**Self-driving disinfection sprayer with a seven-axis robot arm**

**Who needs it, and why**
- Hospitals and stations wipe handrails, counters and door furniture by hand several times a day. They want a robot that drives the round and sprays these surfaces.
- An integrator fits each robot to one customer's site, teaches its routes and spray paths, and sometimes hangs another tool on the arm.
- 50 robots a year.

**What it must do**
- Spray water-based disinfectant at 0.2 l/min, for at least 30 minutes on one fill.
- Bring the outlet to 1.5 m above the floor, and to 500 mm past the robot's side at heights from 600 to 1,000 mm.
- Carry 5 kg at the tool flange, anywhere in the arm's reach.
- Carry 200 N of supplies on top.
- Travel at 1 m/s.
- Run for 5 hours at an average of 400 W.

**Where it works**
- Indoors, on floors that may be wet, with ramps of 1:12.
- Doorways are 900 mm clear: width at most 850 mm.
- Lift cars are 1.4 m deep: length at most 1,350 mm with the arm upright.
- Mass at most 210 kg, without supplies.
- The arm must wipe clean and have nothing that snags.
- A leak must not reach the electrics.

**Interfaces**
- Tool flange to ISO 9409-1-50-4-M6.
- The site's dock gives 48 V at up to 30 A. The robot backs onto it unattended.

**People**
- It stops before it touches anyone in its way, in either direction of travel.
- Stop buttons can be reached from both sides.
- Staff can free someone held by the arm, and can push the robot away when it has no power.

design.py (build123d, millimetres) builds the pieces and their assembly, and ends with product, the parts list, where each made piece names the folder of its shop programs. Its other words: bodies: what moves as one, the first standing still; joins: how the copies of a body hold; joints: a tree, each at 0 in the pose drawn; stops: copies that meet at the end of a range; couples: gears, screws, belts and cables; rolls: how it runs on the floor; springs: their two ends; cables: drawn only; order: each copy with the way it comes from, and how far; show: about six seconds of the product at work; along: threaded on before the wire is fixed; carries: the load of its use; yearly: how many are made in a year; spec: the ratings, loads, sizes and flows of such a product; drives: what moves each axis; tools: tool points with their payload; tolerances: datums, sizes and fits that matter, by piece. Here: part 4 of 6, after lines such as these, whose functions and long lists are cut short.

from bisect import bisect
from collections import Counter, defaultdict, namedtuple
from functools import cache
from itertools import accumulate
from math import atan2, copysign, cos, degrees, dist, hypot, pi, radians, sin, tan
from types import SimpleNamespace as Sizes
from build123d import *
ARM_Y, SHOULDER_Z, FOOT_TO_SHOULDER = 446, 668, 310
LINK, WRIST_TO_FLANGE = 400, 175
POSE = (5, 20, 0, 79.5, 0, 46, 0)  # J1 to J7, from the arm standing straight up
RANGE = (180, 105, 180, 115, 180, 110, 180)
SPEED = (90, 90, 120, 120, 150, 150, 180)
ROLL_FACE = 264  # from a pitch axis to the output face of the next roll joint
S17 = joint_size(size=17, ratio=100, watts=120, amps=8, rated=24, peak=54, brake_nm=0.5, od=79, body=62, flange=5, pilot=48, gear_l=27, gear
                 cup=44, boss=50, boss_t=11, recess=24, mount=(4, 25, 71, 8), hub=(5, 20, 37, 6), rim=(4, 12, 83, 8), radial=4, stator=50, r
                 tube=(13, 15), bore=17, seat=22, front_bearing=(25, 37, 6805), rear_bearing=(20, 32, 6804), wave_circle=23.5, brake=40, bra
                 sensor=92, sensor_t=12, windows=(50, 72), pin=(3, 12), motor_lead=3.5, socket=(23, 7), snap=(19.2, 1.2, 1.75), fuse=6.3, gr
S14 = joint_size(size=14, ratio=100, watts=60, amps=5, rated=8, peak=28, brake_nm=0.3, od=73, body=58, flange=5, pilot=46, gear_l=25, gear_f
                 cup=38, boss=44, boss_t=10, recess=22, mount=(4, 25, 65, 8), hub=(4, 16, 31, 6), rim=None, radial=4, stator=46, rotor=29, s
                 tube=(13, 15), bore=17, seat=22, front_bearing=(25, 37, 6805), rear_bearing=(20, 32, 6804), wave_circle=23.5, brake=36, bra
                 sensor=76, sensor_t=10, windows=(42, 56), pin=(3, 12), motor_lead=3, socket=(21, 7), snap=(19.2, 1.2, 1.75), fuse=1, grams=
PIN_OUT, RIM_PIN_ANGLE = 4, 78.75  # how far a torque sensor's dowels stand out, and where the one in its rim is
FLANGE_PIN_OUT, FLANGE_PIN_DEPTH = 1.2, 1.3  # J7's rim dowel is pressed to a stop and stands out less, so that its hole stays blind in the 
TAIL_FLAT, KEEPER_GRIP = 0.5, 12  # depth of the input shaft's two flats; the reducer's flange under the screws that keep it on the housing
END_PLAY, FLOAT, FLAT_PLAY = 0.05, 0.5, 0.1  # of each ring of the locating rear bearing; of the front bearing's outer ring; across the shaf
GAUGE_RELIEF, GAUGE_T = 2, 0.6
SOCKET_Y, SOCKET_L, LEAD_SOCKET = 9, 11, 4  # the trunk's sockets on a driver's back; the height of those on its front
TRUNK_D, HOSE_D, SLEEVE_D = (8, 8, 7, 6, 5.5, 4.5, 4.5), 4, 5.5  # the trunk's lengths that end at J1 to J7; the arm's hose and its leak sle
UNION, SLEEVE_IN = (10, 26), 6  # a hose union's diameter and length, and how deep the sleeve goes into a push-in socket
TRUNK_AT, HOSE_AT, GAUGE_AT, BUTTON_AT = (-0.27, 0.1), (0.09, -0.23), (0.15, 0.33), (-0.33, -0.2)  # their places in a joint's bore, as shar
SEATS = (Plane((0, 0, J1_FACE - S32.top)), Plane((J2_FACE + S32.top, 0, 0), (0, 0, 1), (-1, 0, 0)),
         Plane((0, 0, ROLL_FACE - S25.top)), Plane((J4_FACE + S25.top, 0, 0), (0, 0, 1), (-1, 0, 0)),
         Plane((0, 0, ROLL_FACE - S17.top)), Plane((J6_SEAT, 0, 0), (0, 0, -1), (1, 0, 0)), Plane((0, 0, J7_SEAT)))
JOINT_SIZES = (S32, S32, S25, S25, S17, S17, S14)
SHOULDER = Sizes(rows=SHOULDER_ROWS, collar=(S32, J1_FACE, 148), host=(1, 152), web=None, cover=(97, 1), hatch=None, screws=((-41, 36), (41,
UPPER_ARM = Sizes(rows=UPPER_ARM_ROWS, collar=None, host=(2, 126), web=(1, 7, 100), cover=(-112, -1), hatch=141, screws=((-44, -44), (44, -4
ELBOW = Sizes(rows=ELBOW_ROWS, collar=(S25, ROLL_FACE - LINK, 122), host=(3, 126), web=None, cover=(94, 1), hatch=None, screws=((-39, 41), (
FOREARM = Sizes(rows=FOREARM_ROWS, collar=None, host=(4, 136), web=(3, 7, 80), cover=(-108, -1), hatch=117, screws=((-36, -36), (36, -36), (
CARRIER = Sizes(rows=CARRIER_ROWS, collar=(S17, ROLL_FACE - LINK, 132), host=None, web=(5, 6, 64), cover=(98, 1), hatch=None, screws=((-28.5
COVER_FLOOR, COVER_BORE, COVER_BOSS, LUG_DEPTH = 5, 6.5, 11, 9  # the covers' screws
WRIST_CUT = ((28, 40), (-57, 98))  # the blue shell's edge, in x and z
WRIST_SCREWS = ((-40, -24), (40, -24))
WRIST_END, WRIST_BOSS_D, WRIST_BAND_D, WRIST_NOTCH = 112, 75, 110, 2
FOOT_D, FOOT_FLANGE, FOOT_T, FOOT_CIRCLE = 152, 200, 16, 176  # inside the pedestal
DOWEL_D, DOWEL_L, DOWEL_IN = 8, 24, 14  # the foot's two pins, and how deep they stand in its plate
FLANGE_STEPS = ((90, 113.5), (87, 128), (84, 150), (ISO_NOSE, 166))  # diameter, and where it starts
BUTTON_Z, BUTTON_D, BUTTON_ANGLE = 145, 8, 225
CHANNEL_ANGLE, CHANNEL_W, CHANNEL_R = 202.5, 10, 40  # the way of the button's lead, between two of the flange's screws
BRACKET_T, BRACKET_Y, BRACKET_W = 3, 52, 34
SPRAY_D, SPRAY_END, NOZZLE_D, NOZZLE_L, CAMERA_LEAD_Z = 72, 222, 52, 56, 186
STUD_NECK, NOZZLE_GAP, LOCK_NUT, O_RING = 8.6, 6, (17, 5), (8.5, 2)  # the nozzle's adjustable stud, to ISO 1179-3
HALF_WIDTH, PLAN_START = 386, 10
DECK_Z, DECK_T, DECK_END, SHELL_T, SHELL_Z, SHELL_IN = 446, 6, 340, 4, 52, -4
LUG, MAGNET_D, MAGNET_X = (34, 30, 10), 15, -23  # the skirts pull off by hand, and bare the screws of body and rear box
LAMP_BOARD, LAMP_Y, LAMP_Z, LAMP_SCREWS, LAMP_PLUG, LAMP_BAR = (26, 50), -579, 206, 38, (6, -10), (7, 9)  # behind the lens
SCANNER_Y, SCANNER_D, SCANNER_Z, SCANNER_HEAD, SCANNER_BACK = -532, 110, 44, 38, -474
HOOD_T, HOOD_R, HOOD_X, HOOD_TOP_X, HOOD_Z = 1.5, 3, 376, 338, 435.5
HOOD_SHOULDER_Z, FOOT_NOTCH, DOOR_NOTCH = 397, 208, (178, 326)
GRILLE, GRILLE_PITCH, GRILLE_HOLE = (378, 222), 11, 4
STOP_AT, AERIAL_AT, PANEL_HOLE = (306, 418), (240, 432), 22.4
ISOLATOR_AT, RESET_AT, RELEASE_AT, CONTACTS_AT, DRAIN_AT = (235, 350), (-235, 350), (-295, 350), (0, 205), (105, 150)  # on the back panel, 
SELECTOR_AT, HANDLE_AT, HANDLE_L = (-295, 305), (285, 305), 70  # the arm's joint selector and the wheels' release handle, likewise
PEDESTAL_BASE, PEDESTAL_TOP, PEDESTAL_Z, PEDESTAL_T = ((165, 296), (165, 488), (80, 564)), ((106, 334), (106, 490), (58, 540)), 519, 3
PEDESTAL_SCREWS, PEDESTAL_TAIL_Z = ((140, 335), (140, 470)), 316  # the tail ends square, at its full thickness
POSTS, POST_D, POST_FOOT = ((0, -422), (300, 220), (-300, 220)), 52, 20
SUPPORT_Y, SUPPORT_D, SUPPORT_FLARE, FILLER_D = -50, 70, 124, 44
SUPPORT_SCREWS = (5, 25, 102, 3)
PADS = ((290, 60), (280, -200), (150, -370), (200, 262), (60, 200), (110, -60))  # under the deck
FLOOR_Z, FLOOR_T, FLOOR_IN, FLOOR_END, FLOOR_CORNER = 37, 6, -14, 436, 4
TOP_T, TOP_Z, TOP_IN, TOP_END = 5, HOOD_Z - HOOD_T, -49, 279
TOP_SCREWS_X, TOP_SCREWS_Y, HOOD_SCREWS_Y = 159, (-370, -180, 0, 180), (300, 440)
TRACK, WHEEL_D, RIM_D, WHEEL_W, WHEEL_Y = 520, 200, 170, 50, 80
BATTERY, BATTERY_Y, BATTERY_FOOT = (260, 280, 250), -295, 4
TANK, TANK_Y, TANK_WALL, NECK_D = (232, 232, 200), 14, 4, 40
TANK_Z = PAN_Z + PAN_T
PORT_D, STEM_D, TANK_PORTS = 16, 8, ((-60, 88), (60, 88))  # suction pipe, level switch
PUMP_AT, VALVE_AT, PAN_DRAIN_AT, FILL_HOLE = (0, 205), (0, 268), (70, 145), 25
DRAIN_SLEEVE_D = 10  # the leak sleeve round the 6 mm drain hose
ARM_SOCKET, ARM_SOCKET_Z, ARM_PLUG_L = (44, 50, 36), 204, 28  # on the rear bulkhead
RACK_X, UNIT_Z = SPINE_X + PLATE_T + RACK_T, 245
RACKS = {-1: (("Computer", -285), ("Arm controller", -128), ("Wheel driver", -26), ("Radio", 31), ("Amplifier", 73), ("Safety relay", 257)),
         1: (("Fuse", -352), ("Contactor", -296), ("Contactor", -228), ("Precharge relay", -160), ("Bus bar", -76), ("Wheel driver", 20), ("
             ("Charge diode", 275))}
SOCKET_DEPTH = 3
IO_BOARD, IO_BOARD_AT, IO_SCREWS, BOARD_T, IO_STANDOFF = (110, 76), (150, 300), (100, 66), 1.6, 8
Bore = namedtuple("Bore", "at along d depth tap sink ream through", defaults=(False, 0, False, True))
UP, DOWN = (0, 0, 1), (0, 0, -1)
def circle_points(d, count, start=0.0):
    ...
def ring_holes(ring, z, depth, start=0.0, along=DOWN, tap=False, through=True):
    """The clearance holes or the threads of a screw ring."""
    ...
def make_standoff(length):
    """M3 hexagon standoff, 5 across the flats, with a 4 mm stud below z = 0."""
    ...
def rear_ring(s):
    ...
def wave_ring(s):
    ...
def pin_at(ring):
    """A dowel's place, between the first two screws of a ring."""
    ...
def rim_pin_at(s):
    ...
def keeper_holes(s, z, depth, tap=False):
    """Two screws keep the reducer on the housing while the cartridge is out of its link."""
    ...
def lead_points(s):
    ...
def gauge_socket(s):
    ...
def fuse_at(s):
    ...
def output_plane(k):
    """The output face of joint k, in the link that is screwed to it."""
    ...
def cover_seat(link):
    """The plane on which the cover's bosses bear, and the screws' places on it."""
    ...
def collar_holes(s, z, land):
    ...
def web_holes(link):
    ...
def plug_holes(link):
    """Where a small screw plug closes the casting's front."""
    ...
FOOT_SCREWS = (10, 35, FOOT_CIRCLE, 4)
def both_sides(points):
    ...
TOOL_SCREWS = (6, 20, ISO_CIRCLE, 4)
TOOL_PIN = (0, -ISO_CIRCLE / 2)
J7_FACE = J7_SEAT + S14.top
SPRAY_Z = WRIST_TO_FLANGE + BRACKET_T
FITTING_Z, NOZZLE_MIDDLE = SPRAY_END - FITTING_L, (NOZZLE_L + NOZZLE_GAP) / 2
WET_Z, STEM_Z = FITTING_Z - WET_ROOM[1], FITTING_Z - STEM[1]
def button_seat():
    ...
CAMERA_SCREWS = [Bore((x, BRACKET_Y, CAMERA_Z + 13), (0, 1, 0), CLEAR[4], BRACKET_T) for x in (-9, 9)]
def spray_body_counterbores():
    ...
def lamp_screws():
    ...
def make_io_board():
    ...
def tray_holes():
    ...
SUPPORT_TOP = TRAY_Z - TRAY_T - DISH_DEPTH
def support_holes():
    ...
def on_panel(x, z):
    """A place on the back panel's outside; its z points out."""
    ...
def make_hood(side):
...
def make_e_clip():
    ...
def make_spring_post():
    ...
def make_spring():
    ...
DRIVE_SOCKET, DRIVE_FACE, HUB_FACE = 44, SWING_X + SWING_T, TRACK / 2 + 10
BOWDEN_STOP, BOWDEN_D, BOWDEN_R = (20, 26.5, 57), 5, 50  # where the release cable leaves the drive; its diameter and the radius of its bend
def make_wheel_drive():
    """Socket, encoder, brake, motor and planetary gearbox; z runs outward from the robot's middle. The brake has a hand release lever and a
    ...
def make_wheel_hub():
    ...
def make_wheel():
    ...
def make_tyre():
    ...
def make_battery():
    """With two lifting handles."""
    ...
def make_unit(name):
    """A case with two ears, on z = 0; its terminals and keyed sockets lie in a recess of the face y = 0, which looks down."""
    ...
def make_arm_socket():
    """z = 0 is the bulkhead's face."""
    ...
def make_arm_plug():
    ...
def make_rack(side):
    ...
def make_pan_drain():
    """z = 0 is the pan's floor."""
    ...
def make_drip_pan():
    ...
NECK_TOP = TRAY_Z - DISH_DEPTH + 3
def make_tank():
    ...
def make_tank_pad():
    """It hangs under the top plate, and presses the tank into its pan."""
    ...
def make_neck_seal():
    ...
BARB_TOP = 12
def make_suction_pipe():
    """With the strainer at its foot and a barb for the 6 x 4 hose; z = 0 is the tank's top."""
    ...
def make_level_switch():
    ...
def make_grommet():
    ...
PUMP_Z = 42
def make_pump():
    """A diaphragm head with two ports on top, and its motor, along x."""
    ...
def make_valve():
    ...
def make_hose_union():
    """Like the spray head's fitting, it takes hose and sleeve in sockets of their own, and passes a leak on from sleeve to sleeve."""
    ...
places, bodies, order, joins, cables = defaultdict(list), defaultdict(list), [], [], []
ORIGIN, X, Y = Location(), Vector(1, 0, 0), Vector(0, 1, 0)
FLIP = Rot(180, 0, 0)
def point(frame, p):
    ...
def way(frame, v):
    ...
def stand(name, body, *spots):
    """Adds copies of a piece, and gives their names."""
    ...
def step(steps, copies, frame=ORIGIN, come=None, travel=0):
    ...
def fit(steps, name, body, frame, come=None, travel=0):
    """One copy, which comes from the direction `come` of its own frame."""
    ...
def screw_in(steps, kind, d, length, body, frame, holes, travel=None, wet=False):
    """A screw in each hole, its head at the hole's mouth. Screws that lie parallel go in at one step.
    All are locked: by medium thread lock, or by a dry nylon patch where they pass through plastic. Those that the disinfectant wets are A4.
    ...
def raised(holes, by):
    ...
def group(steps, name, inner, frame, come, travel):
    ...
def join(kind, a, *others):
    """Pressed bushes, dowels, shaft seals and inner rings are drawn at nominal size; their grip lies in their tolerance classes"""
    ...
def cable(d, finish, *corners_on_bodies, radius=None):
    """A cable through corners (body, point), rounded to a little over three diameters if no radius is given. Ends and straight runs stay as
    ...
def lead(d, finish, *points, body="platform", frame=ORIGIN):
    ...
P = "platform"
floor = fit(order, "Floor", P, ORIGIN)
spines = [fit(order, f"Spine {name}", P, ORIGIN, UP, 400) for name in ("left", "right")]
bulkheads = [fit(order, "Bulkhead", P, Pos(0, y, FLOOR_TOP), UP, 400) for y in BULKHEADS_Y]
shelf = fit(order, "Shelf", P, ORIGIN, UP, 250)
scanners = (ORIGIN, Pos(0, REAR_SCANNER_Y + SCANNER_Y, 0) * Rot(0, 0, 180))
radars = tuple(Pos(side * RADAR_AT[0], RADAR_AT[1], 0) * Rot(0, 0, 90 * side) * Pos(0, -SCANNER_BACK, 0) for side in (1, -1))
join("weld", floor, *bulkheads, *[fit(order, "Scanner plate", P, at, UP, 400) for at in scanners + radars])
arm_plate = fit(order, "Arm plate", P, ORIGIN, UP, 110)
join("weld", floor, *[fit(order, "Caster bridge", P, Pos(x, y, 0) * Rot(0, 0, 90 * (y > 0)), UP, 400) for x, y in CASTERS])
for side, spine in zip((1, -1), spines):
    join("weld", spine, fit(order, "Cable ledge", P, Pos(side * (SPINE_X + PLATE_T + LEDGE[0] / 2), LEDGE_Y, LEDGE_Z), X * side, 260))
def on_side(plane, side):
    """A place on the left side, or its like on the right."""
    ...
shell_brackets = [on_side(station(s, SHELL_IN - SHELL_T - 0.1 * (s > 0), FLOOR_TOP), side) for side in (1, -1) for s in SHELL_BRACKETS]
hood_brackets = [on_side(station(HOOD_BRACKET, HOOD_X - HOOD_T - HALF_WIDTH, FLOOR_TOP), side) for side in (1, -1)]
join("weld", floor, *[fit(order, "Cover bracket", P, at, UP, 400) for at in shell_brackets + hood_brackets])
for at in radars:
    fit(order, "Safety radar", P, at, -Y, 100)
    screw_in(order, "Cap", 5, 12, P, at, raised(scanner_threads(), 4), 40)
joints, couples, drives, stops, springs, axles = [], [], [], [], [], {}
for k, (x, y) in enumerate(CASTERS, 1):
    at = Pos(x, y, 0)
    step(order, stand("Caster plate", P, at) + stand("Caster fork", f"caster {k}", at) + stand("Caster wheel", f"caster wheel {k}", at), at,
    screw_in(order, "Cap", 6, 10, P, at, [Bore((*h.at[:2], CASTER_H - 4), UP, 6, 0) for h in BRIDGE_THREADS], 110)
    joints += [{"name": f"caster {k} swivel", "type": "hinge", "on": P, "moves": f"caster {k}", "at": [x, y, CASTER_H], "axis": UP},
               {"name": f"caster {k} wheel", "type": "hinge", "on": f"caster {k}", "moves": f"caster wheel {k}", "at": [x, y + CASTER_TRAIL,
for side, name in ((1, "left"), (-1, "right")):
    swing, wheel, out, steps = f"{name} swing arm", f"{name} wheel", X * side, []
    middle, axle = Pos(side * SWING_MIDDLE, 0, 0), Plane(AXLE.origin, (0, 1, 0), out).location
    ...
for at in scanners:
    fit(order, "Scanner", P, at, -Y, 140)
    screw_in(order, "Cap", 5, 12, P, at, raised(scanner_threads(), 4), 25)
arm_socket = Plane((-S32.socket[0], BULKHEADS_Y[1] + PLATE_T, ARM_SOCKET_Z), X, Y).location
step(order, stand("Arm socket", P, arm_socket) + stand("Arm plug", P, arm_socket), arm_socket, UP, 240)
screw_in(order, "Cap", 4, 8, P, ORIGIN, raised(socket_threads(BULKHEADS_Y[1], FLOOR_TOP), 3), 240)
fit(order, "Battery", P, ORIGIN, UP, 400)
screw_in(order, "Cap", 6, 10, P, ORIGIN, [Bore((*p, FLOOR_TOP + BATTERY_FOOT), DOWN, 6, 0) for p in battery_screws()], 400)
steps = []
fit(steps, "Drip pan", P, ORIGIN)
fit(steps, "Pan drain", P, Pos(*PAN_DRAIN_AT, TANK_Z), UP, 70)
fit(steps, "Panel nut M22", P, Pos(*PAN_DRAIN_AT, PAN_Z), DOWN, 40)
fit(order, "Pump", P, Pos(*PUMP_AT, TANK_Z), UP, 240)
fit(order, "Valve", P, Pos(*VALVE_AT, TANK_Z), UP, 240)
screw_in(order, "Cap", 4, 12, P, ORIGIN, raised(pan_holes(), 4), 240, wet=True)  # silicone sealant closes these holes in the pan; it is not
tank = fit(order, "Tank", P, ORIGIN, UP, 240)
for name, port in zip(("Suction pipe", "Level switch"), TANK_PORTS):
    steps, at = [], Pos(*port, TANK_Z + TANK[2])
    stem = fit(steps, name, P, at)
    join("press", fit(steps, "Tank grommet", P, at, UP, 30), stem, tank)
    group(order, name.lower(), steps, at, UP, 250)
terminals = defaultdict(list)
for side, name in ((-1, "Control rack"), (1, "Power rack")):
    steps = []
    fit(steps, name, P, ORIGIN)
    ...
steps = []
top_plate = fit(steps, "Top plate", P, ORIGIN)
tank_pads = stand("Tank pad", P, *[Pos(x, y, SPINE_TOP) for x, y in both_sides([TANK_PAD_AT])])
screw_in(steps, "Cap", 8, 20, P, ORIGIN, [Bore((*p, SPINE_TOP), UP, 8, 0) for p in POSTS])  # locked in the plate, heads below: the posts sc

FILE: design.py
step(steps, tank_pads, ORIGIN, DOWN, 40)
join("glue", top_plate, *tank_pads)  # squeezed, they hold the tank down with 170 N
group(order, "top plate", steps, ORIGIN, UP, 130)
fit(order, "Hood plate", P, ORIGIN, UP, 60)
screw_in(order, "Sunk", 4, 10, P, ORIGIN, top_screw_holes(TOP_SCREWS_Y + HOOD_SCREWS_Y))

# The arm. Each link's frame has its origin on its pitch axis
LINKS = ("shoulder", "upper arm", "elbow", "forearm", "wrist carrier", "wrist", "tool")
frames = {P: Pos(0, ARM_Y, SHOULDER_Z)}
for k, (parent, link) in enumerate(zip((P, *LINKS), LINKS)):
    frames[link] = frames[parent] * (Rot(POSE[k], 0, 0) if k % 2 else Rot(0, 0, POSE[k]) * Pos(0, 0, LINK * (k in (2, 4))))
HOSTS = (P, "shoulder", "upper arm", "elbow", "forearm", "wrist", "wrist")
OUTPUTS = ("shoulder", "upper arm", "elbow", "forearm", "wrist carrier", "wrist carrier", "tool")
seats = [frames[host] * seat.location for host, seat in zip(HOSTS, SEATS)]
outputs = [frames[link] * Pos(0, 0, -LINK * (k in (2, 4))) * SEATS[k].location for k, link in enumerate(OUTPUTS)]  # the seats' frames, turned with the joints

def cartridge(order, k):
    """Builds joint k's cartridge, screws it into its link and adds its torque sensor.
    Three dowels clock link, cartridge, sensor and next link, so the zero that is set on the bench and kept in the driver holds after a refit."""
    s, at, host, output, rotor, steps = JOINT_SIZES[k], seats[k], HOSTS[k], OUTPUTS[k], f"J{k + 1} rotor", []
    turned = outputs[k]

    def part(name, body, come):
        return fit(steps, f"{name} {s.size}", body, turned if body == output else at, come, 170)

    def bearing(size, z, come):
        inner, outer = stand(f"Bearing {size[2]} inner ring", rotor, at * Pos(0, 0, z)), stand(f"Bearing {size[2]} outer ring", host, at * Pos(0, 0, z))
        step(steps, inner + outer, at, come, 170)
        return inner[0], outer[0]

    def dowel(steps, body, p, z):
        return fit(steps, f"Joint dowel {s.pin[0]}", body, (turned if body == output else at) * Pos(*p, z), UP, 40)

    housing = part("Housing", host, None)
    join("press", housing, dowel(steps, host, pin_at(s.mount), (s.flange - s.pin[1]) / 2))
    stator = part("Stator", host, DOWN)
    front = bearing(s.front_bearing, s.front, UP)
    join("press", housing, part("Shaft seal", host, UP))
    shaft = part("Input shaft", rotor, UP)
    magnets = part("Rotor", rotor, DOWN)
    part("Rear flange", host, DOWN)
    rear = bearing(s.rear_bearing, s.back, DOWN)
    join("snap", fit(steps, f"Snap ring {s.rear_bearing[0]}", rotor, at * Pos(0, 0, s.back - END_PLAY), DOWN, 60), shaft)
    step(steps, stand(f"Brake {s.size}", host, at) + stand(f"Brake disc {s.size}", rotor, at), at, DOWN, 170)
    screw_in(steps, "Cap", *rear_ring(s)[:2], host, at, ring_holes(rear_ring(s), s.back - 2, 0, along=UP))
    join("glue", housing, stator)
    join("glue", shaft, magnets, part("Motor encoder ring", rotor, DOWN))  # both encoder rings with a retaining compound that a puller breaks
    join("press", shaft, front[0], rear[0], part("Tail bush", rotor, DOWN))
    wave = part("Wave generator", rotor, UP)
    screw_in(steps, "Cap", *wave_ring(s)[:2], rotor, at, ring_holes(wave_ring(s), s.flange + 11.5, 0))
    spline, flexspline = stand(f"Circular spline {s.size}", host, at) + stand(f"Flexspline {s.size}", output, turned)
    step(steps, [spline, flexspline], at, UP, 60)
    screw_in(steps, "Cap", 3, 16, host, at, keeper_holes(s, s.flange + KEEPER_GRIP, 0))
    tube = part("Output tube", output, UP)
    posts = [at * Pos(x, y, 0) for x, y in circle_points(s.rear_circle, 3, 60)]
    step(steps, stand(f"Encoder standoff {s.size}", host, *[p * Pos(0, 0, s.back) * FLIP for p in posts]), at, DOWN, 60)
    part("Encoder read head", host, DOWN)
    join("glue", tube, flexspline, part("Output encoder ring", output, DOWN))
    step(steps, stand("Driver standoff", host, *[p * Pos(0, 0, s.encoder_z) * FLIP for p in posts]), at, DOWN, 60)
    join("press", part("Servo driver", host, DOWN), fit(steps, f"Trunk fuse {s.size}", host, at * Pos(fuse_at(s)), DOWN, 20))
    screw_in(steps, "Cap", 3, 5, host, at, ring_holes(rear_ring(s), s.driver_z - 1.6, 0, 60, UP))
    group(order, f"J{k + 1} cartridge", steps, at, UP, 160)
    screw_in(order, "Cap", *s.mount[:2], host, at, ring_holes(s.mount, s.flange + s.gear_flange, 0), 80)
    steps = []
    sensor = part("Pitch torque sensor" if k % 2 else "Torque sensor", output, None)
    join("press", sensor, dowel(steps, output, pin_at(s.hub), s.out - PIN_OUT), dowel(steps, output, rim_pin_at(s), s.top + (FLANGE_PIN_OUT if s is S14 else PIN_OUT) - s.pin[1]),
         fit(steps, f"Cable bush {s.tube[0]}", output, turned * Pos(0, 0, s.top), UP, 20))
    join("glue", sensor, part("Gauge ring", output, UP))  # then it is varnished, and calibrated with weights
    group(order, f"J{k + 1} sensor", steps, at, UP, 40)
    screw_in(order, "Cap", *s.hub[:2], output, turned, ring_holes(s.hub, s.top, 0))

    joints.append({"name": f"J{k + 1}", "type": "hinge", "on": (P, *LINKS)[k], "moves": LINKS[k], "at": point(frames[LINKS[k - (k in (2, 4))]], (0, 0, ROLL_FACE * (k in (2, 4)))),
                   "axis": way(frames[LINKS[k]], X if k % 2 else UP), "range": [-RANGE[k] - POSE[k], RANGE[k] - POSE[k]]})
    joints.append({"name": rotor, "type": "hinge", "on": host, "moves": rotor, "at": point(at, (0, 0, 0)), "axis": way(frames[LINKS[k]], X * (-1 if k == 5 else 1) if k % 2 else UP)})
    couples.append({"follows": rotor, "drive": f"J{k + 1}", "ratio": -s.ratio, "between": [wave, flexspline], "unit": True})
    drives.append({"joint": f"J{k + 1}", "by": [stator, magnets], "rated": s.rated, "peak": s.peak, "speed": SPEED[k], "brake": True})
    for p, z, d, finish in zip(lead_points(s), (s.stator_z, s.back - 2, s.encoder_z), (s.motor_lead, 2, 2), ("orange", "red", "grey")):
        lead(d, f"{finish} plastic", (*p, z), (*p, s.driver_z + LEAD_SOCKET), body=host, frame=at)


def close_link(order, name, link):
    plane, spots = cover_seat(link)
    at = frames[name] * plane.location
    step(order, stand(f"{name.capitalize()} cover", name, frames[name]), at, UP, 80)
    screw_in(order, "Cap", 3, 10, name, at, [Bore((*p, COVER_FLOOR), DOWN, 3, 0) for p in spots], 60, wet=True)
    join("press", f"{name.capitalize()} cover-1", *[step(order, stand(f"{name.capitalize()} cord {k}", name, frames[name]), at, UP, 80) for k in range(1, len(spots) + 1)])


def band(order, name, on, frame, link_copy):
    """A seal maker's extruded profile, cut to length, laid round the closed joint and butted; it is drawn as a ring"""
    copy = stand(name, on, frame)
    order.append({"put": copy, "in_place": "opened"})
    join("glue", link_copy, *copy)


base = frames[P]
join("press", arm_plate, *[fit(order, name, P, base * Pos(x, y, -FOOT_TO_SHOULDER - DOWEL_IN), UP, 200) for name, (x, y) in zip(("Foot dowel", "Foot diamond pin"), circle_points(FOOT_CIRCLE, 2))])
fit(order, "Foot", P, base, UP, 200)
screw_in(order, "Cap", *FOOT_SCREWS[:2], P, base, ring_holes(FOOT_SCREWS, FOOT_T - FOOT_TO_SHOULDER, 0, 45), 200)
for k, (name, link) in enumerate(zip(LINKS, (SHOULDER, UPPER_ARM, ELBOW, FOREARM, CARRIER))):
    s, at = JOINT_SIZES[k], frames[name]
    cartridge(order, k)
    copy = fit(order, name.capitalize(), name, at, UP if link.collar else -X, 40 if link.collar else 230)
    if link.collar:
        _, z, land = link.collar
        screw_in(order, "Sunk", s.radial, {32: 16, 25: 12, 17: 12}[s.size], name, at, raised(collar_holes(s, z, land), -0.2))
        band(order, f"Seam band J{k + 1}", name, at, copy)
    else:  # flange sealant closes the spigot between link and sensor; it is not drawn
        screw_in(order, "Cap", *s.rim[:2], name, at * output_plane(k).location, web_holes(link), 60)
        band(order, f"Seam band J{k + 1}", LINKS[k - 1], frames[LINKS[k - 1]], f"{LINKS[k - 1].capitalize()}-1")
steps, wrist, tool = [], frames["wrist"], frames["tool"]
join("glue", "Wrist carrier-1", fit(order, "Seam collar", "wrist carrier", frames["wrist carrier"], -X, 150))
join("glue", fit(steps, "Wrist", "wrist", wrist), fit(steps, "Seam ring J6", "wrist", seats[5], UP, 30), fit(steps, "Seam ring J7", "wrist", wrist * Pos(0, 0, WRIST_END), UP, 30))
cartridge(steps, 5)
group(order, "wrist", steps, wrist, -X, 200)
screw_in(order, "Cap", *S17.rim[:2], "wrist carrier", frames["wrist carrier"] * output_plane(5).location, web_holes(CARRIER), 60)
cartridge(order, 6)

# The spray head
steps = []
flange = fit(steps, "Tool flange", "tool", tool)
fit(steps, "Guide button", "tool", tool * button_seat().location, UP, 20)
join("press", flange, fit(steps, "Tool dowel", "tool", tool * Pos(*TOOL_PIN, WRIST_TO_FLANGE - 8), UP, 20))
group(order, "flange", steps, tool, UP, 70)
screw_in(order, "Sunk", 4, 12, "tool", tool, raised(collar_holes(S14, J7_FACE, FLANGE_STEPS[2][0]), -0.2), wet=True)
steps = []
fit(steps, "Camera bracket", "tool", tool)
step(steps, stand("Camera", "tool", tool) + stand("Camera face", "tool", tool), tool, Y, 30)
screw_in(steps, "Cap", 4, 8, "tool", tool, CAMERA_SCREWS, 110, wet=True)
group(order, "camera", steps, tool, UP, 60)
steps = []
join("press", fit(steps, "Spray body", "tool", tool), fit(steps, "Lead grommet", "tool", tool * Plane((0, SPRAY_D / 2, CAMERA_LEAD_Z), z_dir=Y).location, UP, 20))
fit(steps, "Hose fitting", "tool", tool * Pos(0, 0, FITTING_Z) * FLIP, UP, 60)
join("press", "Spray body-1", fit(steps, "Stem seal", "tool", tool * Pos(0, 0, WET_Z), DOWN, 40))
group(order, "spray body", steps, tool, UP, 40)
screw_in(order, "Cap", *TOOL_SCREWS[:2], "tool", tool, ring_holes(TOOL_SCREWS, SPRAY_Z + 8, 0, 45), 60, wet=True)
cords = stand("Spray body cord", "tool", *[tool * Pos(x, y, SPRAY_END) for x, y, _, _ in spray_body_counterbores()])
step(order, cords, tool, UP, 60)
join("press", "Spray body-1", *cords)
nozzle = tool * Pos(0, 0, SPRAY_END)
step(order, [copy for name in ("Nozzle", "Nozzle stud", "Nozzle lock nut") for copy in stand(name, "tool", nozzle)] + stand("Nozzle O-ring", "tool", nozzle * Pos(0, 0, 0.375 * O_RING[1]))
     + stand("Nozzle cap", "tool", tool * Plane((8 - NOZZLE_D / 2, 0, SPRAY_END + NOZZLE_MIDDLE), z_dir=-X).location), tool, UP, 30)

# The arm's covers. The covers and the wrist shell are bedded on a bead of liquid gasket, which is not drawn
arm_open = len(order)  # trunk and hose are connected here
for name, link in zip(LINKS, (SHOULDER, UPPER_ARM, ELBOW, FOREARM, CARRIER)):
    close_link(order, name, link)
    for h in plug_holes(link):
        fit(order, "Plug screw", name, frames[name] * Plane(Vector(h.at) + Vector(h.along) * 5.5, z_dir=-Vector(h.along)).location, UP, 30)
fit(order, "Wrist shell", "wrist", wrist, -X, 130)
screw_in(order, "Cap", 3, 12, "wrist", wrist, [Bore((WRIST_CUT[0][0] - COVER_FLOOR, y, z), X, 3, 0) for y, z in WRIST_SCREWS], 120, wet=True)
join("press", "Wrist shell-1", *[step(order, stand(f"Wrist cord {k}", "wrist", wrist), wrist, -X, 120) for k in (1, 2)])
order.append({"put": stand("Bulb cap", "upper arm", frames["upper arm"]), "path": [[3 * v for v in way(frames["upper arm"], DOWN)], [200 * v for v in way(frames["upper arm"], X)]]})
join("glue", "Bulb cap-1", "Upper arm-1")

# The rear box: the back panel is TIG welded between the hood's sides. Its leads have the slack to set it down behind the robot
steps, aerials = [], [Pos(*p, HOOD_Z) for p in both_sides([AERIAL_AT])]
panel = fit(steps, "Back panel", P, ORIGIN)
hoods = []
for side, name, at in zip((1, -1), ("left", "right"), aerials):
    half = []
    hoods.append(fit(half, f"Hood {name}", P, ORIGIN))
    join("weld", hoods[-1], panel, fit(half, "Weld nut M12", P, at * Pos(0, 0, -HOOD_T), DOWN, 400))
    group(steps, f"{name} hood", half, ORIGIN, (side, 0, 1), 600)
for side, hood in zip((1, -1), hoods):
    at = Pos(side * STOP_AT[0], STOP_AT[1], HOOD_Z)
    step(steps, stand("Stop button", P, at) + stand("Stop button head", P, at), at, UP, 60)
    fit(steps, "Panel nut M22", P, at * Pos(0, 0, -HOOD_T), DOWN, 400)
    join("glue", hood, fit(steps, "Loudspeaker", P, Plane((side * (HOOD_X - HOOD_T), *GRILLE), x_dir=Y, z_dir=X * -side).location, -X, 260))
isolator, reset, release, selector, handle, drain, contacts = (on_panel(*at).location for at in (ISOLATOR_AT, RESET_AT, RELEASE_AT, SELECTOR_AT, HANDLE_AT, DRAIN_AT, CONTACTS_AT))
for *names, at in (("Isolator", isolator), ("Reset button", reset), ("Brake release button", release), ("Joint selector", selector), ("Wheel release guide", "Wheel release handle", handle),
                   ("Drain coupling", drain)):
    step(steps, [copy for name in names for copy in stand(name, P, at)], at, UP, 160)
    fit(steps, "Panel nut M22", P, at * Pos(0, 0, -HOOD_T), DOWN, 420)
fit(steps, "Charging contacts", P, contacts, UP, 160)
screw_in(steps, "Cap", 5, 10, P, contacts, raised(CONTACT_THREADS, HOOD_T), 420)
group(order, "rear box", steps, ORIGIN, Y, 420)
for at in hood_brackets:
    screw_in(order, "Cap", 4, 6, P, at, raised([BRACKET_THREAD], HOOD_T))

# The pedestal's halves are bedded on liquid gasket, as the arm's covers are
for side, name in ((1, "left"), (-1, "right")):
    order.append({"put": stand(f"Pedestal {name}", P, ORIGIN), "path": [[95 * side, 0, 0], [0, 0, 70], [300 * side, 0, 0]]})
screw_in(order, "Cap", 4, 10, P, ORIGIN, [Bore((*p, HOOD_Z + 4), DOWN, 4, 0) for p in both_sides(PEDESTAL_SCREWS)], 100, wet=True)
step(order, stand("Dome aerial", P, *aerials), ORIGIN, UP, 60)

# Body, skirts, deck and tray. The halves are solvent bonded along the front ridge
steps, lens_steps = [], []
halves = [fit(steps, "Body left", P, ORIGIN), fit(steps, "Body right", P, ORIGIN, -X, 60)]
nose = fit(lens_steps, "Nose", P, ORIGIN)
join("glue", nose, *halves, fit(lens_steps, "Lens", P, ORIGIN, -Y, 80))
join("glue", *halves)
lamp = Plane.XZ.offset(-LAMP_Y).location * Pos(0, LAMP_Z, 0)
fit(lens_steps, "Lamp board", P, lamp, DOWN, 110)
step(lens_steps, stand("Tapping screw", P, *[Pos(x, LAMP_Y, z) * Rot(-90, 0, 0) for x, z in lamp_screws()]), ORIGIN, Y, 110)
group(steps, "nose", lens_steps, ORIGIN, -Y, 140)
group(order, "body", steps, ORIGIN, -Y, 920)
for at in shell_brackets:
    screw_in(order, "Sunk", 4, 8, P, at, raised([BRACKET_THREAD], SHELL_T + 0.1 * (at.position.Y < PLAN_START)))
for side, name in ((1, "left"), (-1, "right")):
    steps = []
    skirt = fit(steps, f"Skirt {name}", P, ORIGIN)
    for at in [on_side(place, side) for place in lug_places()]:
        lug, magnet = fit(steps, "Skirt lug", P, at, DOWN, 40), fit(steps, "Skirt magnet", P, at * Pos(MAGNET_X, 0, -LUG[2]), DOWN, 40)
        join("glue", lug, skirt, magnet)
        join("magnet", magnet, floor)
    group(order, f"{name} skirt", steps, ORIGIN, (side, -1, 0), 520)
pads = stand("Deck pad", P, *[Pos(x, y, TOP_Z + 6) for x, y in both_sides(PADS)])
step(order, pads, ORIGIN, UP, 60)
for pad in pads:
    join("glue", pad, top_plate)
steps = []
dam = Pos(0, PEDESTAL_BASE[0][1] - 1, DECK_Z - DECK_T)
join("glue", fit(steps, "Deck", P, ORIGIN), fit(steps, "Deck seal", P, ORIGIN, DOWN, 20), fit(steps, "Plate seal", P, dam, DOWN, 20),
     *[fit(steps, "Hood seal", P, dam * Pos(side * (FOOT_NOTCH / 2 + HOOD_TOP_X) / 2, 0, 0), DOWN, 20) for side in (1, -1)])
order += [{"group": "deck", "steps": steps}, {"put": ["@deck"], "path": [[0, 0, 75], [0, -900, 0]]}]
step(order, stand("Tray post", P, *[Pos(x, y, TOP_Z) for x, y in POSTS]), ORIGIN, UP, 60)
fit(order, "Tray support", P, Pos(0, SUPPORT_Y, TOP_Z), UP, 100)
screw_in(order, "Sunk", *SUPPORT_SCREWS[:2], P, Pos(0, SUPPORT_Y, TOP_Z), support_holes(), 80, wet=True)
order.append({"put": stand("Tray", P, ORIGIN), "path": [[0, 0, 40], [0, -900, 0]]})
screw_in(order, "Sunk", 6, 20, P, ORIGIN, tray_holes(), wet=True)
join("press", fit(order, "Neck seal", P, Pos(0, SUPPORT_Y, SUPPORT_TOP), UP, 60), tank, "Tray-1")
join("press", tank, fit(order, "Filler plug", P, Pos(0, SUPPORT_Y, NECK_TOP), UP, 60))

# ---------------------------------------------------------------- Cables and hoses
# Red and black leads of 7 and 8 are single cores of 10 and 16 mm2, and the thin ones of lamp and precharge resistor are single too; all others carry their own return.
# Each lead ends in a keyed plug or a lug; where it passes a close hole, its crimped contacts go through first. Ties and the small plugs are not drawn
# 48 V: battery, 50 Ah and 100 A peak > 60 A fuse > isolator > two contactors in series > bus bar, whose other pole is the battery's minus.
#   The precharge relay bridges the second contactor with 22 ohm (2.4 A), and passes that contactor's coil current only when the bus is up.
#   Bus bar > arm controller, limited to 30 A > arm socket > trunk > the seven joint drivers in a chain.
#   The trunk is loose PTFE cores in a braided sleeve, which twist freely: 48 V, return, logic 24 V, brake 24 V and two EtherCAT pairs.
#     length to        J1   J2   J3   J4   J5   J6    J7
#     48 V cores, mm2  4    4    2.5  1.5  1    0.75  0.75
#     they bear, A     40   40   30   20   15   12    12
#     motors take, A   30   25   17   11   6    4     1.3   all at their rated power; each driver cuts its peak back after 2 s
#     fused at, A      30   25   25   12   12   6.3   6.3   by the arm controller, and then by the fuse on the driver that the length leaves; the camera's lead at 1 A
#   The 24 V cores are 0.5 mm2 throughout, and the arm controller fuses each at 4 A.
#   Each joint driver feeds its motor (phases of 1.5, 1, 0.5 and 0.34 mm2 by size) and brake, and reads its two encoders and its gauge ring.
#   Bus bar > two wheel drivers (30 A peak each) > one hybrid lead each for motor, brake and encoder; bus bar > braking resistor.
#   Charging contacts, 30 A > charge diode > isolator > battery. The contacts are dead out of the dock, and a flat battery charges with no help from the robot.
# 24 V, 15 A: converter, fed ahead of the contactors, so it stays on in a stop > reserve battery > arm controller (and the joint drivers' logic); converter > both wheel drivers' logic,
#   safety relay (and scanners, radars, tilt sensor), computer (and radio, leak probe), amplifier, and input and output board.
#   That board reads the level and switches the lamp at all times; only the supply of pump (2 A) and valve goes out through a contact of the safety relay and back.
#   Computer's line output > amplifier > two loudspeakers, 6.3 V each at most. Lamp and loudspeakers warn, and tell when the tank is full.
#   The camera and the guide button hang on J7's driver. The camera's antenna lies inside its plastic case, and its video reaches the computer through the radio.
# Brakes, 24 V, two rails, each behind a contact of its own: safety relay > arm controller > trunk, 3 A, and safety relay > wheel drivers, 1 A.
#   A brake lifts only while its rail is live and its own driver switches it on.
#   Arm release, to free a person: the key selector names one joint to the arm controller, and the hold-to-run button feeds the arm's rail while it is held.
#   Only that joint's driver switches its brake on, and it shorts its motor, so that the joint gives at about 6 degrees a second; the other six stay braked.
#   With a flat battery the reserve feeds all this: for ten minutes by itself, and then while the selector's key is turned. Its lead to the arm controller also carries its charge signal.
#   Wheel release, to push the robot: the handle pulls both wheel brakes' levers by Bowden cables. It needs no power and doesn't touch the arm; its switch holds the stop.
# Guarding: the scanners watch front and rear, and the radars both flanks. The safety relay reads both wheels' encoders, and picks the field sets by direction and speed:
#   0.9 m ahead of the way of travel at 1 m/s, the rear box's sweep in a turn, and the arm's reach all round while it works. What lies behind the way of travel doesn't stop the robot.
#   It reverses the last 0.3 m to the dock at a monitored 0.1 m/s with the arm braked, and only then, while the contact block sees the dock's pilot, the rear field is cut back.
#   The computer slows the robot to 0.25 m/s before each ramp, and the field then reaches 0.2 m ahead of the nose. On a slope the tilt sensor makes the safety relay enforce that speed.
# Stop by a field: safety relay > stop inputs of arm controller and wheel drivers. The motors slow down (0.35 m from 1 m/s); at rest, or after 0.7 s, the torque goes off
#   and the contacts of both brake rails open. The contact of pump and valve opens at once. The contactors stay closed, and the robot goes on when the field is clear.
# Stop by either stop button: the same, and then the two contactors open too, whatever the software does. Only the reset button arms the relay again; the computer just reads it.
IO_PLUGS = {"supply": -39, "interlock": -27, "pump": -15, "valve": -3.5, "lamp": 8, "level": 20, "bus": 34}
IO_PLUG_Y, LANE = -28, 176


def terminal(unit, along=0, out=22, k=0):
    """From a unit's terminal down to the cable lane."""
    at = terminals[unit][k]
    x = at.X + copysign(out, at.X)
    return [(x, at.Y + along, at.Z + SOCKET_DEPTH), (x, at.Y + along, None)]


def plug(name, pin=0):
    x, y, z = -RACK_X - IO_STANDOFF - BOARD_T, IO_BOARD_AT[0] - IO_PLUGS[name] - pin, IO_BOARD_AT[1] + IO_PLUG_Y
    return [(x, y, z), (x - 26, y, z), (x - 26, y, None)]


def wire(d, finish, a, b, lane=LANE, across=240):
    """From one end to the other along the lanes under the racks; it changes sides under the shelf, and passes a wheel drive above the top of its swing."""
    a, b = ([(x, y, lane if z is None else z) for x, y, z in end] for end in (a, b))
    over = [(a[-1][0], across, lane), (b[-1][0], across, lane)] if a[-1][0] * b[-1][0] < 0 else []
    lead(d, finish, *a, *over, *b[::-1])


def from_panel(at, x, deep, lane_x):
    return [point(at, (x, 0, -deep)), point(at, (x, 0, -deep - 40)), (lane_x, 395, None)]


def from_above(x, y, z):
    return [(x, y, z), (x, y, None), (copysign(178, x), y, None)]


def from_front(x, y, z, lane_x):
    return [(x, y, z), (lane_x, y, z), (lane_x, -400, z), (lane_x, -340, None)]


def from_pan(*points):
    return [*points, (-174, *points[-1][1:]), (-174, points[-1][1], None)]


RED, BLACK, GREY, ORANGE, YELLOW, HOSE = "red plastic", "black plastic", "grey plastic", "orange plastic", "yellow plastic", "#dfe8ee plastic"
lead(8, RED, (BATTERY[0] / 2, RACKS[1][0][1] - 10, 150), (RACK_X + 22, RACKS[1][0][1] - 10, 150), terminal("Fuse", -10)[0])
wire(8, BLACK, [(BATTERY[0] / 2, -240, None), (168, -240, None)], terminal("Bus bar", -38, 24), 166)
wire(8, RED, terminal("Fuse", 9), from_panel(isolator, -5, 40, 166), 196)
wire(8, RED, terminal("Contactor", -22, 34), from_panel(isolator, 5, 40, 178), 196)
wire(8, RED, terminal("Contactor", 8), terminal("Contactor", -8, k=1), 208)
wire(8, RED, terminal("Contactor", 12, k=1), terminal("Bus bar", -26), 208)
wire(7, RED, terminal("Contactor", -22, 20), terminal("Charge diode", -8, 20), 196)
for along in (-8, 12):
    wire(3, RED, terminal("Contactor", along, 36, 1), terminal("Precharge relay", -along, 36), 222 + along / 2)
wire(7, RED, terminal("Contactor", -12, 34), terminal("Converter", -24, 30), 187)
wire(7, BLACK, terminal("Bus bar", -38, 36), terminal("Converter", -34, 36), 187)
for pole, finish, end in ((1, RED, terminal("Charge diode", 8, 12)), (-1, BLACK, terminal("Bus bar", -38, 12))):
    y, z = 435 + 5 * pole, 225 + 5 * pole
    wire(7, finish, end, [point(contacts, (6 * pole, 0, -12)), point(contacts, (6 * pole, 0, -60)), (40, y, z), (RACK_X + 12, y, z), (RACK_X + 12, 370, None)], 182 + 4 * pole)
wire(7, ORANGE, terminal("Bus bar", 10, 34), terminal("Wheel driver", -16, 34, 1), 208)
wire(6, ORANGE, terminal("Bus bar", 34, 20), terminal("Braking resistor", 0, 20), 178)
wire(7, ORANGE, terminal("Bus bar", 22, 30), terminal("Wheel driver", -16, 30), 168, 172)
wire(8, ORANGE, terminal("Bus bar", -6, 34), terminal("Arm controller", 40, 34), 176, 184)
wire(5, GREY, terminal("Converter", 0, 14), terminal("Computer", 60, 14), 176, 236)
wire(5, GREY, terminal("Converter", 12, 20), terminal("Reserve battery", 6, 20), 212)
wire(5, GREY, terminal("Reserve battery", -6, 20), terminal("Arm controller", 24, 20), 182, 176)
wire(2, GREY, from_panel(selector, 6, 50, -196), terminal("Reserve battery", 10, 16), 158, 308)
wire(4, YELLOW, terminal("Tilt sensor", 0, 18), terminal("Safety relay", 10, 20), 172, 218)
wire(5, GREY, terminal("Converter", 24, 24), terminal("Safety relay", -14, 24), 182, 190)
wire(5, GREY, terminal("Converter", 32, 36), plug("supply"), 152, 266)
wire(4, GREY, terminal("Converter", 20, 34), terminal("Amplifier", -8, 32), 186, 248)
wire(4, GREY, terminal("Converter", 6, 36), terminal("Wheel driver", -24, 38), 168, 240)
wire(4, GREY, terminal("Converter", -12, 40), terminal("Wheel driver", -22, 46, 1), 218)
wire(5, GREY, terminal("Safety relay", -38, 34), plug("interlock"), 218)
wire(3, GREY, terminal("Safety relay", 4, 14), terminal("Contactor", 24, 12), 164, 225)
wire(3, GREY, terminal("Safety relay", 9, 14), terminal("Precharge relay", 18, 12), 168, 230)
wire(3, GREY, terminal("Precharge relay", -18, 12), terminal("Contactor", 24, 12, 1), 226)
wire(4, RED, terminal("Safety relay", -26, 28), terminal("Arm controller", -10, 28), 210)
for k, lane in enumerate((214, 172)):
    wire(4, RED, terminal("Safety relay", 0, 28), terminal("Wheel driver", -6, 10, k), lane, 210)
    wire(5, YELLOW, terminal("Safety relay", -30 + 8 * k, 47 - 10 * k), terminal("Wheel driver", 12, 47 - 10 * k, k), (224, 164)[k], 198)
wire(4, YELLOW, terminal("Safety relay", -36, 42), terminal("Arm controller", 56, 42), 230)
wire(4, RED, from_panel(release, 0, 40, -202), terminal("Arm controller", -24, 49), 200)
wire(5, GREY, from_panel(selector, 0, 50, -208), terminal("Arm controller", -34, 49), 207)
wire(3, YELLOW, [point(handle, (0, 6, -HANDLE_L)), point(handle, (0, 6, -HANDLE_L - 30)), (186, 400, None)], terminal("Safety relay", 38, 46), 178, 314)
wire(3, GREY, [point(contacts, (0, 8, -12)), point(contacts, (0, 8, -50)), (-60, 450, 240), (-186, 450, 240), (-186, 400, None)], terminal("Safety relay", 38, 36), 212)
wire(3, GREY, from_panel(reset, 0, 40, -160), terminal("Safety relay", 18, 12), 204)
wire(4, GREY, terminal("Computer", -10, 8), terminal("Safety relay", -9, 8), 206)
wire(4, GREY, terminal("Computer", 40), terminal("Arm controller", -40), 212)
wire(4, GREY, terminal("Computer", 20), terminal("Radio", -10), 200)
wire(4, GREY, terminal("Computer", 0, 34), plug("bus"), 194)
wire(3, GREY, terminal("Computer", -50, 40), terminal("Amplifier", -8, 40), 186)
wire(4, GREY, terminal("Computer", -20, 28), terminal("Wheel driver", 0, 28), 188)
wire(4, GREY, terminal("Wheel driver", 10, 16), terminal("Wheel driver", 0, 16, 1), 164, 204)
for x, y, lane_x, end in ((8, -454, -162, terminal("Computer", 72, 14)), (-8, -460, -172, terminal("Safety relay", 16, 24))):
    wire(4, BLACK, [(x, SCANNER_BACK, 127), *from_front(x, y, 127, lane_x)], end, 164)
for x, end in ((8, terminal("Computer", 78, 8)), (-8, terminal("Safety relay", 16, 18))):
    port = point(scanners[1], (x, SCANNER_BACK, 127))
    wire(4, BLACK, [port, (port[0], 312 - x / 4, 127), (end[0][0], 312 - x / 4, 127), (end[0][0], 312 - x / 4, None)], end, 166)
for pin, finish in ((-1, RED), (1, BLACK)):
    x, z = LAMP_PLUG[0] + pin, LAMP_Z + LAMP_PLUG[1]
    wire(1.6, finish, [(x, LAMP_Y, z), (x, -490 + pin, z), (x, -490 + pin, 140 + pin), *from_front(x, -460, 140 + pin, -168)], plug("lamp", pin), 165 + pin)
wire(4, BLACK, from_pan((75, PUMP_AT[1], TANK_Z + PUMP_Z), (92, PUMP_AT[1], TANK_Z + PUMP_Z), (76, 300, 262), (76, 400, 262)), plug("pump"), 200)
wire(3, BLACK, from_pan((0, VALVE_AT[1] + 13, 290), (0, 384, 290)), plug("valve"), 195)
wire(2, GREY, from_pan((*TANK_PORTS[1], TANK_Z + TANK[2] + 4), (*TANK_PORTS[1], 418), (60, 150, 418), (60, 150, 300), (60, 392, 300)), plug("level"), 190)
wire(2, GREY, [(PAN_DRAIN_AT[0], PAN_DRAIN_AT[1] + 6.5, None)], terminal("Computer", -30, 12), 186, 180)
for side, name, k in ((1, "left", 1), (-1, "right", 0)):
    swing, end = f"{name} swing arm", terminal("Wheel driver", 20, 26, k)[0]
    cable(7, ORANGE, (swing, (side * DRIVE_SOCKET, WHEEL_Y, 100)), (swing, (side * 20, WHEEL_Y, 100)), (P, (side * 20, 180, 100)), (P, (end[0], 180, 100)), (P, (end[0], 180, 167)),
          (P, (*end[:2], 167)), (P, end))
    wire(5, YELLOW, from_above(side * STOP_AT[0], STOP_AT[1], HOOD_Z - 46), terminal("Safety relay", 7 * side - 4, 40), 172 + 6 * side, 300)
    wire(4, BLACK, from_above(side * AERIAL_AT[0], AERIAL_AT[1], HOOD_Z - 12), terminal("Radio", 8 + 5 * side, 34), 168 + 3 * side, 270)
    wire(3, GREY, [(side * (HOOD_X - HOOD_T - 32), *GRILLE), (side * 183, *GRILLE), (side * 183, GRILLE[0], None)], terminal("Amplifier", 5 + 3 * side, 28), 183, 285)
    port = point(radars[1 - k], (0, SCANNER_BACK, 127))
    wire(4, BLACK, [port, (side * 280, port[1], 127), (side * 280, port[1], None), (side * 180, port[1], None)], terminal("Safety relay", 27 + 6 * k, 30), 174 + 5 * k, 198)
    stop, y = point(axles[side], BOWDEN_STOP), 268 + 7 * side
    cable(BOWDEN_D, BLACK, (swing, stop), (P, (stop[0], y, stop[2])), (P, (HANDLE_AT[0] - 5 * side, y, max(stop[2], 90))),
          *[(P, point(handle, (-5 * side, -3, -HANDLE_L - out))) for out in (110, 0)], radius=BOWDEN_R)

# The liquid: suction pipe > pump > valve > hose through all seven bores > rotary fitting > nozzle. The pump empties the tank through the drain coupling.
# The drain hose lies in a 10 x 8 sleeve, which is open over the pan and, through the coupling's holes, to the outside.
# In the arm the 4 x 2.5 hose lies in a sleeve, which is sealed in the spray head's fitting and open over the pan: a leak runs back to the pan's probe,
# which stops the pump, and on to the ground. Hose and sleeve come in seven lengths, with a union beside the arm's plug and one under each link's screwed cover.
# A worn length pulls its successor in, and a joint comes out without disturbing the others.
pump_ports = [(PUMP_AT[0] - 65, PUMP_AT[1] + y, TANK_Z + 84) for y in (-20, 20)]
lead(6, HOSE, (*TANK_PORTS[0], TANK_Z + TANK[2] + BARB_TOP), (*TANK_PORTS[0], 434), (-62, 148, 434), (*pump_ports[0][:2], 340), pump_ports[0])
lead(6, HOSE, pump_ports[1], (*pump_ports[1][:2], 320), (-65, VALVE_AT[1], 320), (-65, VALVE_AT[1], 258), (-20, VALVE_AT[1], 258))
lead(DRAIN_SLEEVE_D, HOSE, (20, VALVE_AT[1], 246), (55, VALVE_AT[1], 246), (55, 360, 246), point(drain, (0, 0, -90)), point(drain, (0, 0, SLEEVE_IN - 24)))
lead(16, HOSE, (*PAN_DRAIN_AT, TANK_Z - 28), (*PAN_DRAIN_AT, FLOOR_Z))
# The ways through each link, in x and z: the hose's from bore to bore, and the trunk's from a bore to the next driver
HOSE_WAYS = (((0, -118), (62, -100), (97, -52), (97, 0)), ((-92, 0), (-92, 119.5), (0, 119.5)), ((0, -114), (58, -78), (92, -40), (92, 0)),
             ((-88, 0), (-88, 116), (0, 116)), ((0, -112), (72, -100), (104, -50), (107, 0)), ((-53, 0), (-53, 37), (0, 37)))
HOSE_Y, TRUNK_Y = (-6, -14, -6, 12, -14, -4), (5, 12, 5, -10, 10, 18)  # how far each keeps from the link's middle plane
UNIONS = ((1, 30), (0, 52), (1, 25), (0, 44), (2, 18))  # the corner of the hose's way which a link's union follows, and how far
TRUNK_WAYS = (((0, -116), (101, -100), (101, 0)), ((-94, 0), (-94, 115), (0, 115)), ((0, -112), (84, -72), (84, 0)),
              ((-88, 0), (-88, 124), (0, 124)), ((0, -112), (72, -100), (104, -50), (107, 0)), ((-49, 0), (-49, 56), (0, 36)))


def in_bore(k, at, z):
    """A point of joint k's bore. Behind the reducer a cable keeps to the joint's housing, and in front of it to the output."""
    s = JOINT_SIZES[k]
    return OUTPUTS[k] if z > 0 else HOSTS[k], point(seats[k], (at[0] * s.tube[0], at[1] * s.tube[0], z))


def on_driver(k, side, behind=0.0):
    s = JOINT_SIZES[k]
    return HOSTS[k], point(seats[k], (side * s.socket[0], SOCKET_Y, s.rear - behind))


def driver_loop(k, d, side=1):
    """From a socket on the driver's back, in a free loop, out through the bore."""
    s, deep = JOINT_SIZES[k], 3.05 * d + 2
    return [on_driver(k, side), on_driver(k, side, deep), in_bore(k, TRUNK_AT, s.rear - deep), in_bore(k, TRUNK_AT, s.driver_z), in_bore(k, TRUNK_AT, s.out)]


def through_link(k, route, y, start, end):
    """A way through link k. Its first corner lies in line with the bore or socket that it leaves, and its last with the one that it enters."""
    spots = [Vector(point(frames[LINKS[k]], (x, y, z))) for x, z in route]
    for i, joint, (_, p) in ((0, k, start), (-1, k + 1, end)):
        axis = Vector(way(seats[joint], UP))
        spots[i] = Vector(p) + axis * axis.dot(spots[i] - Vector(p))
    return [(LINKS[k], tuple(p)) for p in spots]

def past_union(route, corner, along, frame, come):
    """Lays the hose's route as far as a union, which lies `along` past a corner and comes from the direction `come` of a frame. Gives the rest of the route."""
    (body, a), (_, b), steps = route[corner], route[corner + 1], []
    heading = (Vector(b) - Vector(a)).normalized()
    at = Plane(Vector(a) + heading * along, z_dir=heading).location
    step(steps, stand("Hose union", body, at), frame, come, 200 if body == P else 70)
    order[arm_open:arm_open] = steps
    near, far = ((body, point(at, (0, 0, side * (UNION[1] / 2 - SLEEVE_IN)))) for side in (-1, 1))
    cable(SLEEVE_D, HOSE, *route[:corner + 1], near)
    return [far, *route[corner + 1:]]


start, inlet, outlet = terminal("Arm controller", 10, 16)[0], point(arm_socket, (-ARM_SOCKET[0] / 2, 0, 42)), point(arm_socket, (0, 0, ARM_SOCKET[1] + ARM_PLUG_L))
lead(TRUNK_D[0], ORANGE, start, (*start[:2], ARM_SOCKET_Z), (start[0], *inlet[1:]), inlet)
lead(TRUNK_D[0], ORANGE, outlet, (*on_driver(0, -1)[1][:2], ARM_SOCKET_Z), on_driver(0, -1)[1])
bores = [[in_bore(k, HOSE_AT, z) for z in (s.driver_z, s.out)][::-1 if k == 5 else 1] for k, s in enumerate(JOINT_SIZES)]  # J6 is entered from its output
hose = past_union([(P, (0, VALVE_AT[1] + 14, 258)), (P, (*bores[0][0][1][:2], 258)), *bores[0]], 0, 100, ORIGIN, Y)
for k, d in enumerate(TRUNK_D[1:]):
    first = [on_driver(k, -1)] if k == 5 else driver_loop(k, d)
    last = driver_loop(5, d)[::-1] if k == 4 else [on_driver(k + 1, 1 if k == 5 else -1)]
    cable(d, ORANGE, *first, *through_link(k, TRUNK_WAYS[k], TRUNK_Y[k], first[-1], last[0]), *last)
    first = len(hose)
    hose += through_link(k, HOSE_WAYS[k], HOSE_Y[k], bores[k][1], bores[k + 1][0]) + bores[k + 1]
    if k < 5:
        hose = past_union(hose, first + UNIONS[k][0], UNIONS[k][1], frames[LINKS[k]], (-1, 0, -0.6) if k % 2 else (1, 0, 0.5))
for k, s in enumerate(JOINT_SIZES):  # each gauge lead passes between two of the hub's screws
    angle, (x, y, z) = 1.5 * 360 / s.hub[3], gauge_socket(s)
    over = [(*circle_points(d, 1, angle)[0], s.top + rise) for d, rise in ((sum(s.windows) / 2 + 2, GAUGE_T - GAUGE_RELIEF), (s.windows[0] + 2, 0.75))]
    cable(1, GREY, *[(OUTPUTS[k], point(outputs[k], p)) for p in over], in_bore(k, GAUGE_AT, s.top + 2), in_bore(k, GAUGE_AT, z - 4),
          *[(HOSTS[k], point(seats[k], (x, y, z - behind))) for behind in (4, 0)])
on_tool = lambda *points: [("tool", point(tool, p)) for p in points]
cable(SLEEVE_D, HOSE, *hose, in_bore(6, HOSE_AT, S14.top + 3), *on_tool((0, 0, STEM_Z - 6), (0, 0, STEM_Z + SLEEVE_IN)))
cable(3, BLACK, *driver_loop(6, 3, -1), in_bore(6, TRUNK_AT, S14.top + 3), *on_tool((-2, 8, 173), (-0.5, 8, CAMERA_LEAD_Z), (0, BRACKET_Y + BRACKET_T, CAMERA_LEAD_Z)))
under, over = BUTTON_Z + 4, J7_FACE + 0.75
channel = [(*circle_points(d, 1, angle)[0], z) for d, angle, z in ((FLANGE_STEPS[1][0] - 9, BUTTON_ANGLE, BUTTON_Z), (70, BUTTON_ANGLE, BUTTON_Z), (75, CHANNEL_ANGLE, BUTTON_Z),
                                                                   (2 * CHANNEL_R - 1.2, CHANNEL_ANGLE, under), (2 * CHANNEL_R - 1.2, CHANNEL_ANGLE, over + 0.2), (40, 210, over))]
cable(1, GREY, *on_tool(*channel), in_bore(6, BUTTON_AT, S14.top + 2.5), in_bore(6, BUTTON_AT, S14.rear - 4),
      *[("wrist", point(seats[6], (-S14.socket[0], SOCKET_Y - 4, S14.rear - behind))) for behind in (4, 0)])


def copies(name, piece):
    return [at * piece for at in places[name]]


if __name__ == "__main__":
    assembly = Compound(children=[
        *copies("Floor", make_floor()),  # Floor
        *copies("Spine left", make_spine(1)),  # Spine left
        *copies("Spine right", make_spine(-1)),  # Spine right
        *copies("Bulkhead", make_bulkhead()),  # Bulkhead
        *copies("Shelf", make_shelf()),  # Shelf
        *copies("Arm plate", make_arm_plate()),  # Arm plate
        *copies("Cable ledge", make_cable_ledge()),  # Cable ledge
        *copies("Scanner plate", make_scanner_plate()),  # Scanner plate
        *copies("Caster bridge", make_caster_bridge()),  # Caster bridge
        *copies("Swing fork", make_swing_fork()),  # Swing fork
        *copies("Cover bracket", make_cover_bracket()),  # Cover bracket
        *copies("Caster plate", make_caster_plate()),  # Caster plate
        *copies("Caster fork", make_caster_fork()),  # Caster fork
        *copies("Caster wheel", make_caster_wheel()),  # Caster wheel
        *copies("Swing arm", make_swing_arm()),  # Swing arm
        *copies("Pivot bush", make_pivot_bush()),  # Pivot bush
        *copies("Pivot pin", make_pivot_pin()),  # Pivot pin
        *copies("Pivot clip", make_e_clip()),  # Pivot clip
        *copies("Wheel drive", make_wheel_drive()),  # Wheel drive
        *copies("Wheel hub", make_wheel_hub()),  # Wheel hub
        *copies("Wheel", make_wheel()),  # Wheel
        *copies("Tyre", make_tyre()),  # Tyre
        *copies("Wheel spring", make_spring()),  # Wheel spring
        *copies("Spring post", make_spring_post()),  # Spring post
        *copies("Scanner", make_scanner()),  # Scanner
        *copies("Safety radar", make_radar()),  # Safety radar
        *copies("Battery", make_battery()),  # Battery
        *copies("Drip pan", make_drip_pan()),  # Drip pan
        *copies("Pan drain", make_pan_drain()),  # Pan drain
        *copies("Tank", make_tank()),  # Tank
        *copies("Pump", make_pump()),  # Pump
        *copies("Valve", make_valve()),  # Valve
        *copies("Hose union", make_hose_union()),  # Hose union
        *copies("Suction pipe", make_suction_pipe()),  # Suction pipe
        *copies("Level switch", make_level_switch()),  # Level switch
        *copies("Tank grommet", make_grommet()),  # Tank grommet
        *copies("Tank pad", make_tank_pad()),  # Tank pad
        *copies("Neck seal", make_neck_seal()),  # Neck seal
        *copies("Control rack", make_rack(-1)),  # Control rack
        *copies("Power rack", make_rack(1)),  # Power rack
        *copies("Computer", make_unit("Computer")),  # Computer
        *copies("Arm controller", make_unit("Arm controller")),  # Arm controller
        *copies("Safety relay", make_unit("Safety relay")),  # Safety relay
        *copies("Radio", make_unit("Radio")),  # Radio
        *copies("Amplifier", make_unit("Amplifier")),  # Amplifier
        *copies("Wheel driver", make_unit("Wheel driver")),  # Wheel driver
        *copies("Fuse", make_unit("Fuse")),  # Fuse
        *copies("Contactor", make_unit("Contactor")),  # Contactor
        *copies("Precharge relay", make_unit("Precharge relay")),  # Precharge relay
        *copies("Charge diode", make_unit("Charge diode")),  # Charge diode
        *copies("Arm socket", make_arm_socket()),  # Arm socket
        *copies("Arm plug", make_arm_plug()),  # Arm plug
        *copies("Bus bar", make_unit("Bus bar")),  # Bus bar
        *copies("Converter", make_unit("Converter")),  # Converter
        *copies("Braking resistor", make_unit("Braking resistor")),  # Braking resistor
        *copies("Tilt sensor", make_unit("Tilt sensor")),  # Tilt sensor
        *copies("Reserve battery", make_unit("Reserve battery")),  # Reserve battery
        *copies("Board standoff", make_standoff(IO_STANDOFF)),  # Board standoff
        *copies("Input and output board", make_io_board()),  # Input and output board
        *copies("Top plate", make_top_plate()),  # Top plate
        *copies("Hood plate", make_hood_plate()),  # Hood plate
        *copies("Hood left", make_hood(1)),  # Hood left
        *copies("Hood right", make_hood(-1)),  # Hood right
        *copies("Back panel", make_back_panel()),  # Back panel
        *copies("Stop button", make_stop_body()),  # Stop button
        *copies("Stop button head", make_stop_head()),  # Stop button head
        *copies("Panel nut M22", make_panel_nut(22)),  # Panel nut M22
        *copies("Weld nut M12", make_panel_nut(12)),  # Weld nut M12
        *copies("Dome aerial", make_dome_aerial()),  # Dome aerial
        *copies("Loudspeaker", make_speaker()),  # Loudspeaker
        *copies("Isolator", make_isolator()),  # Isolator
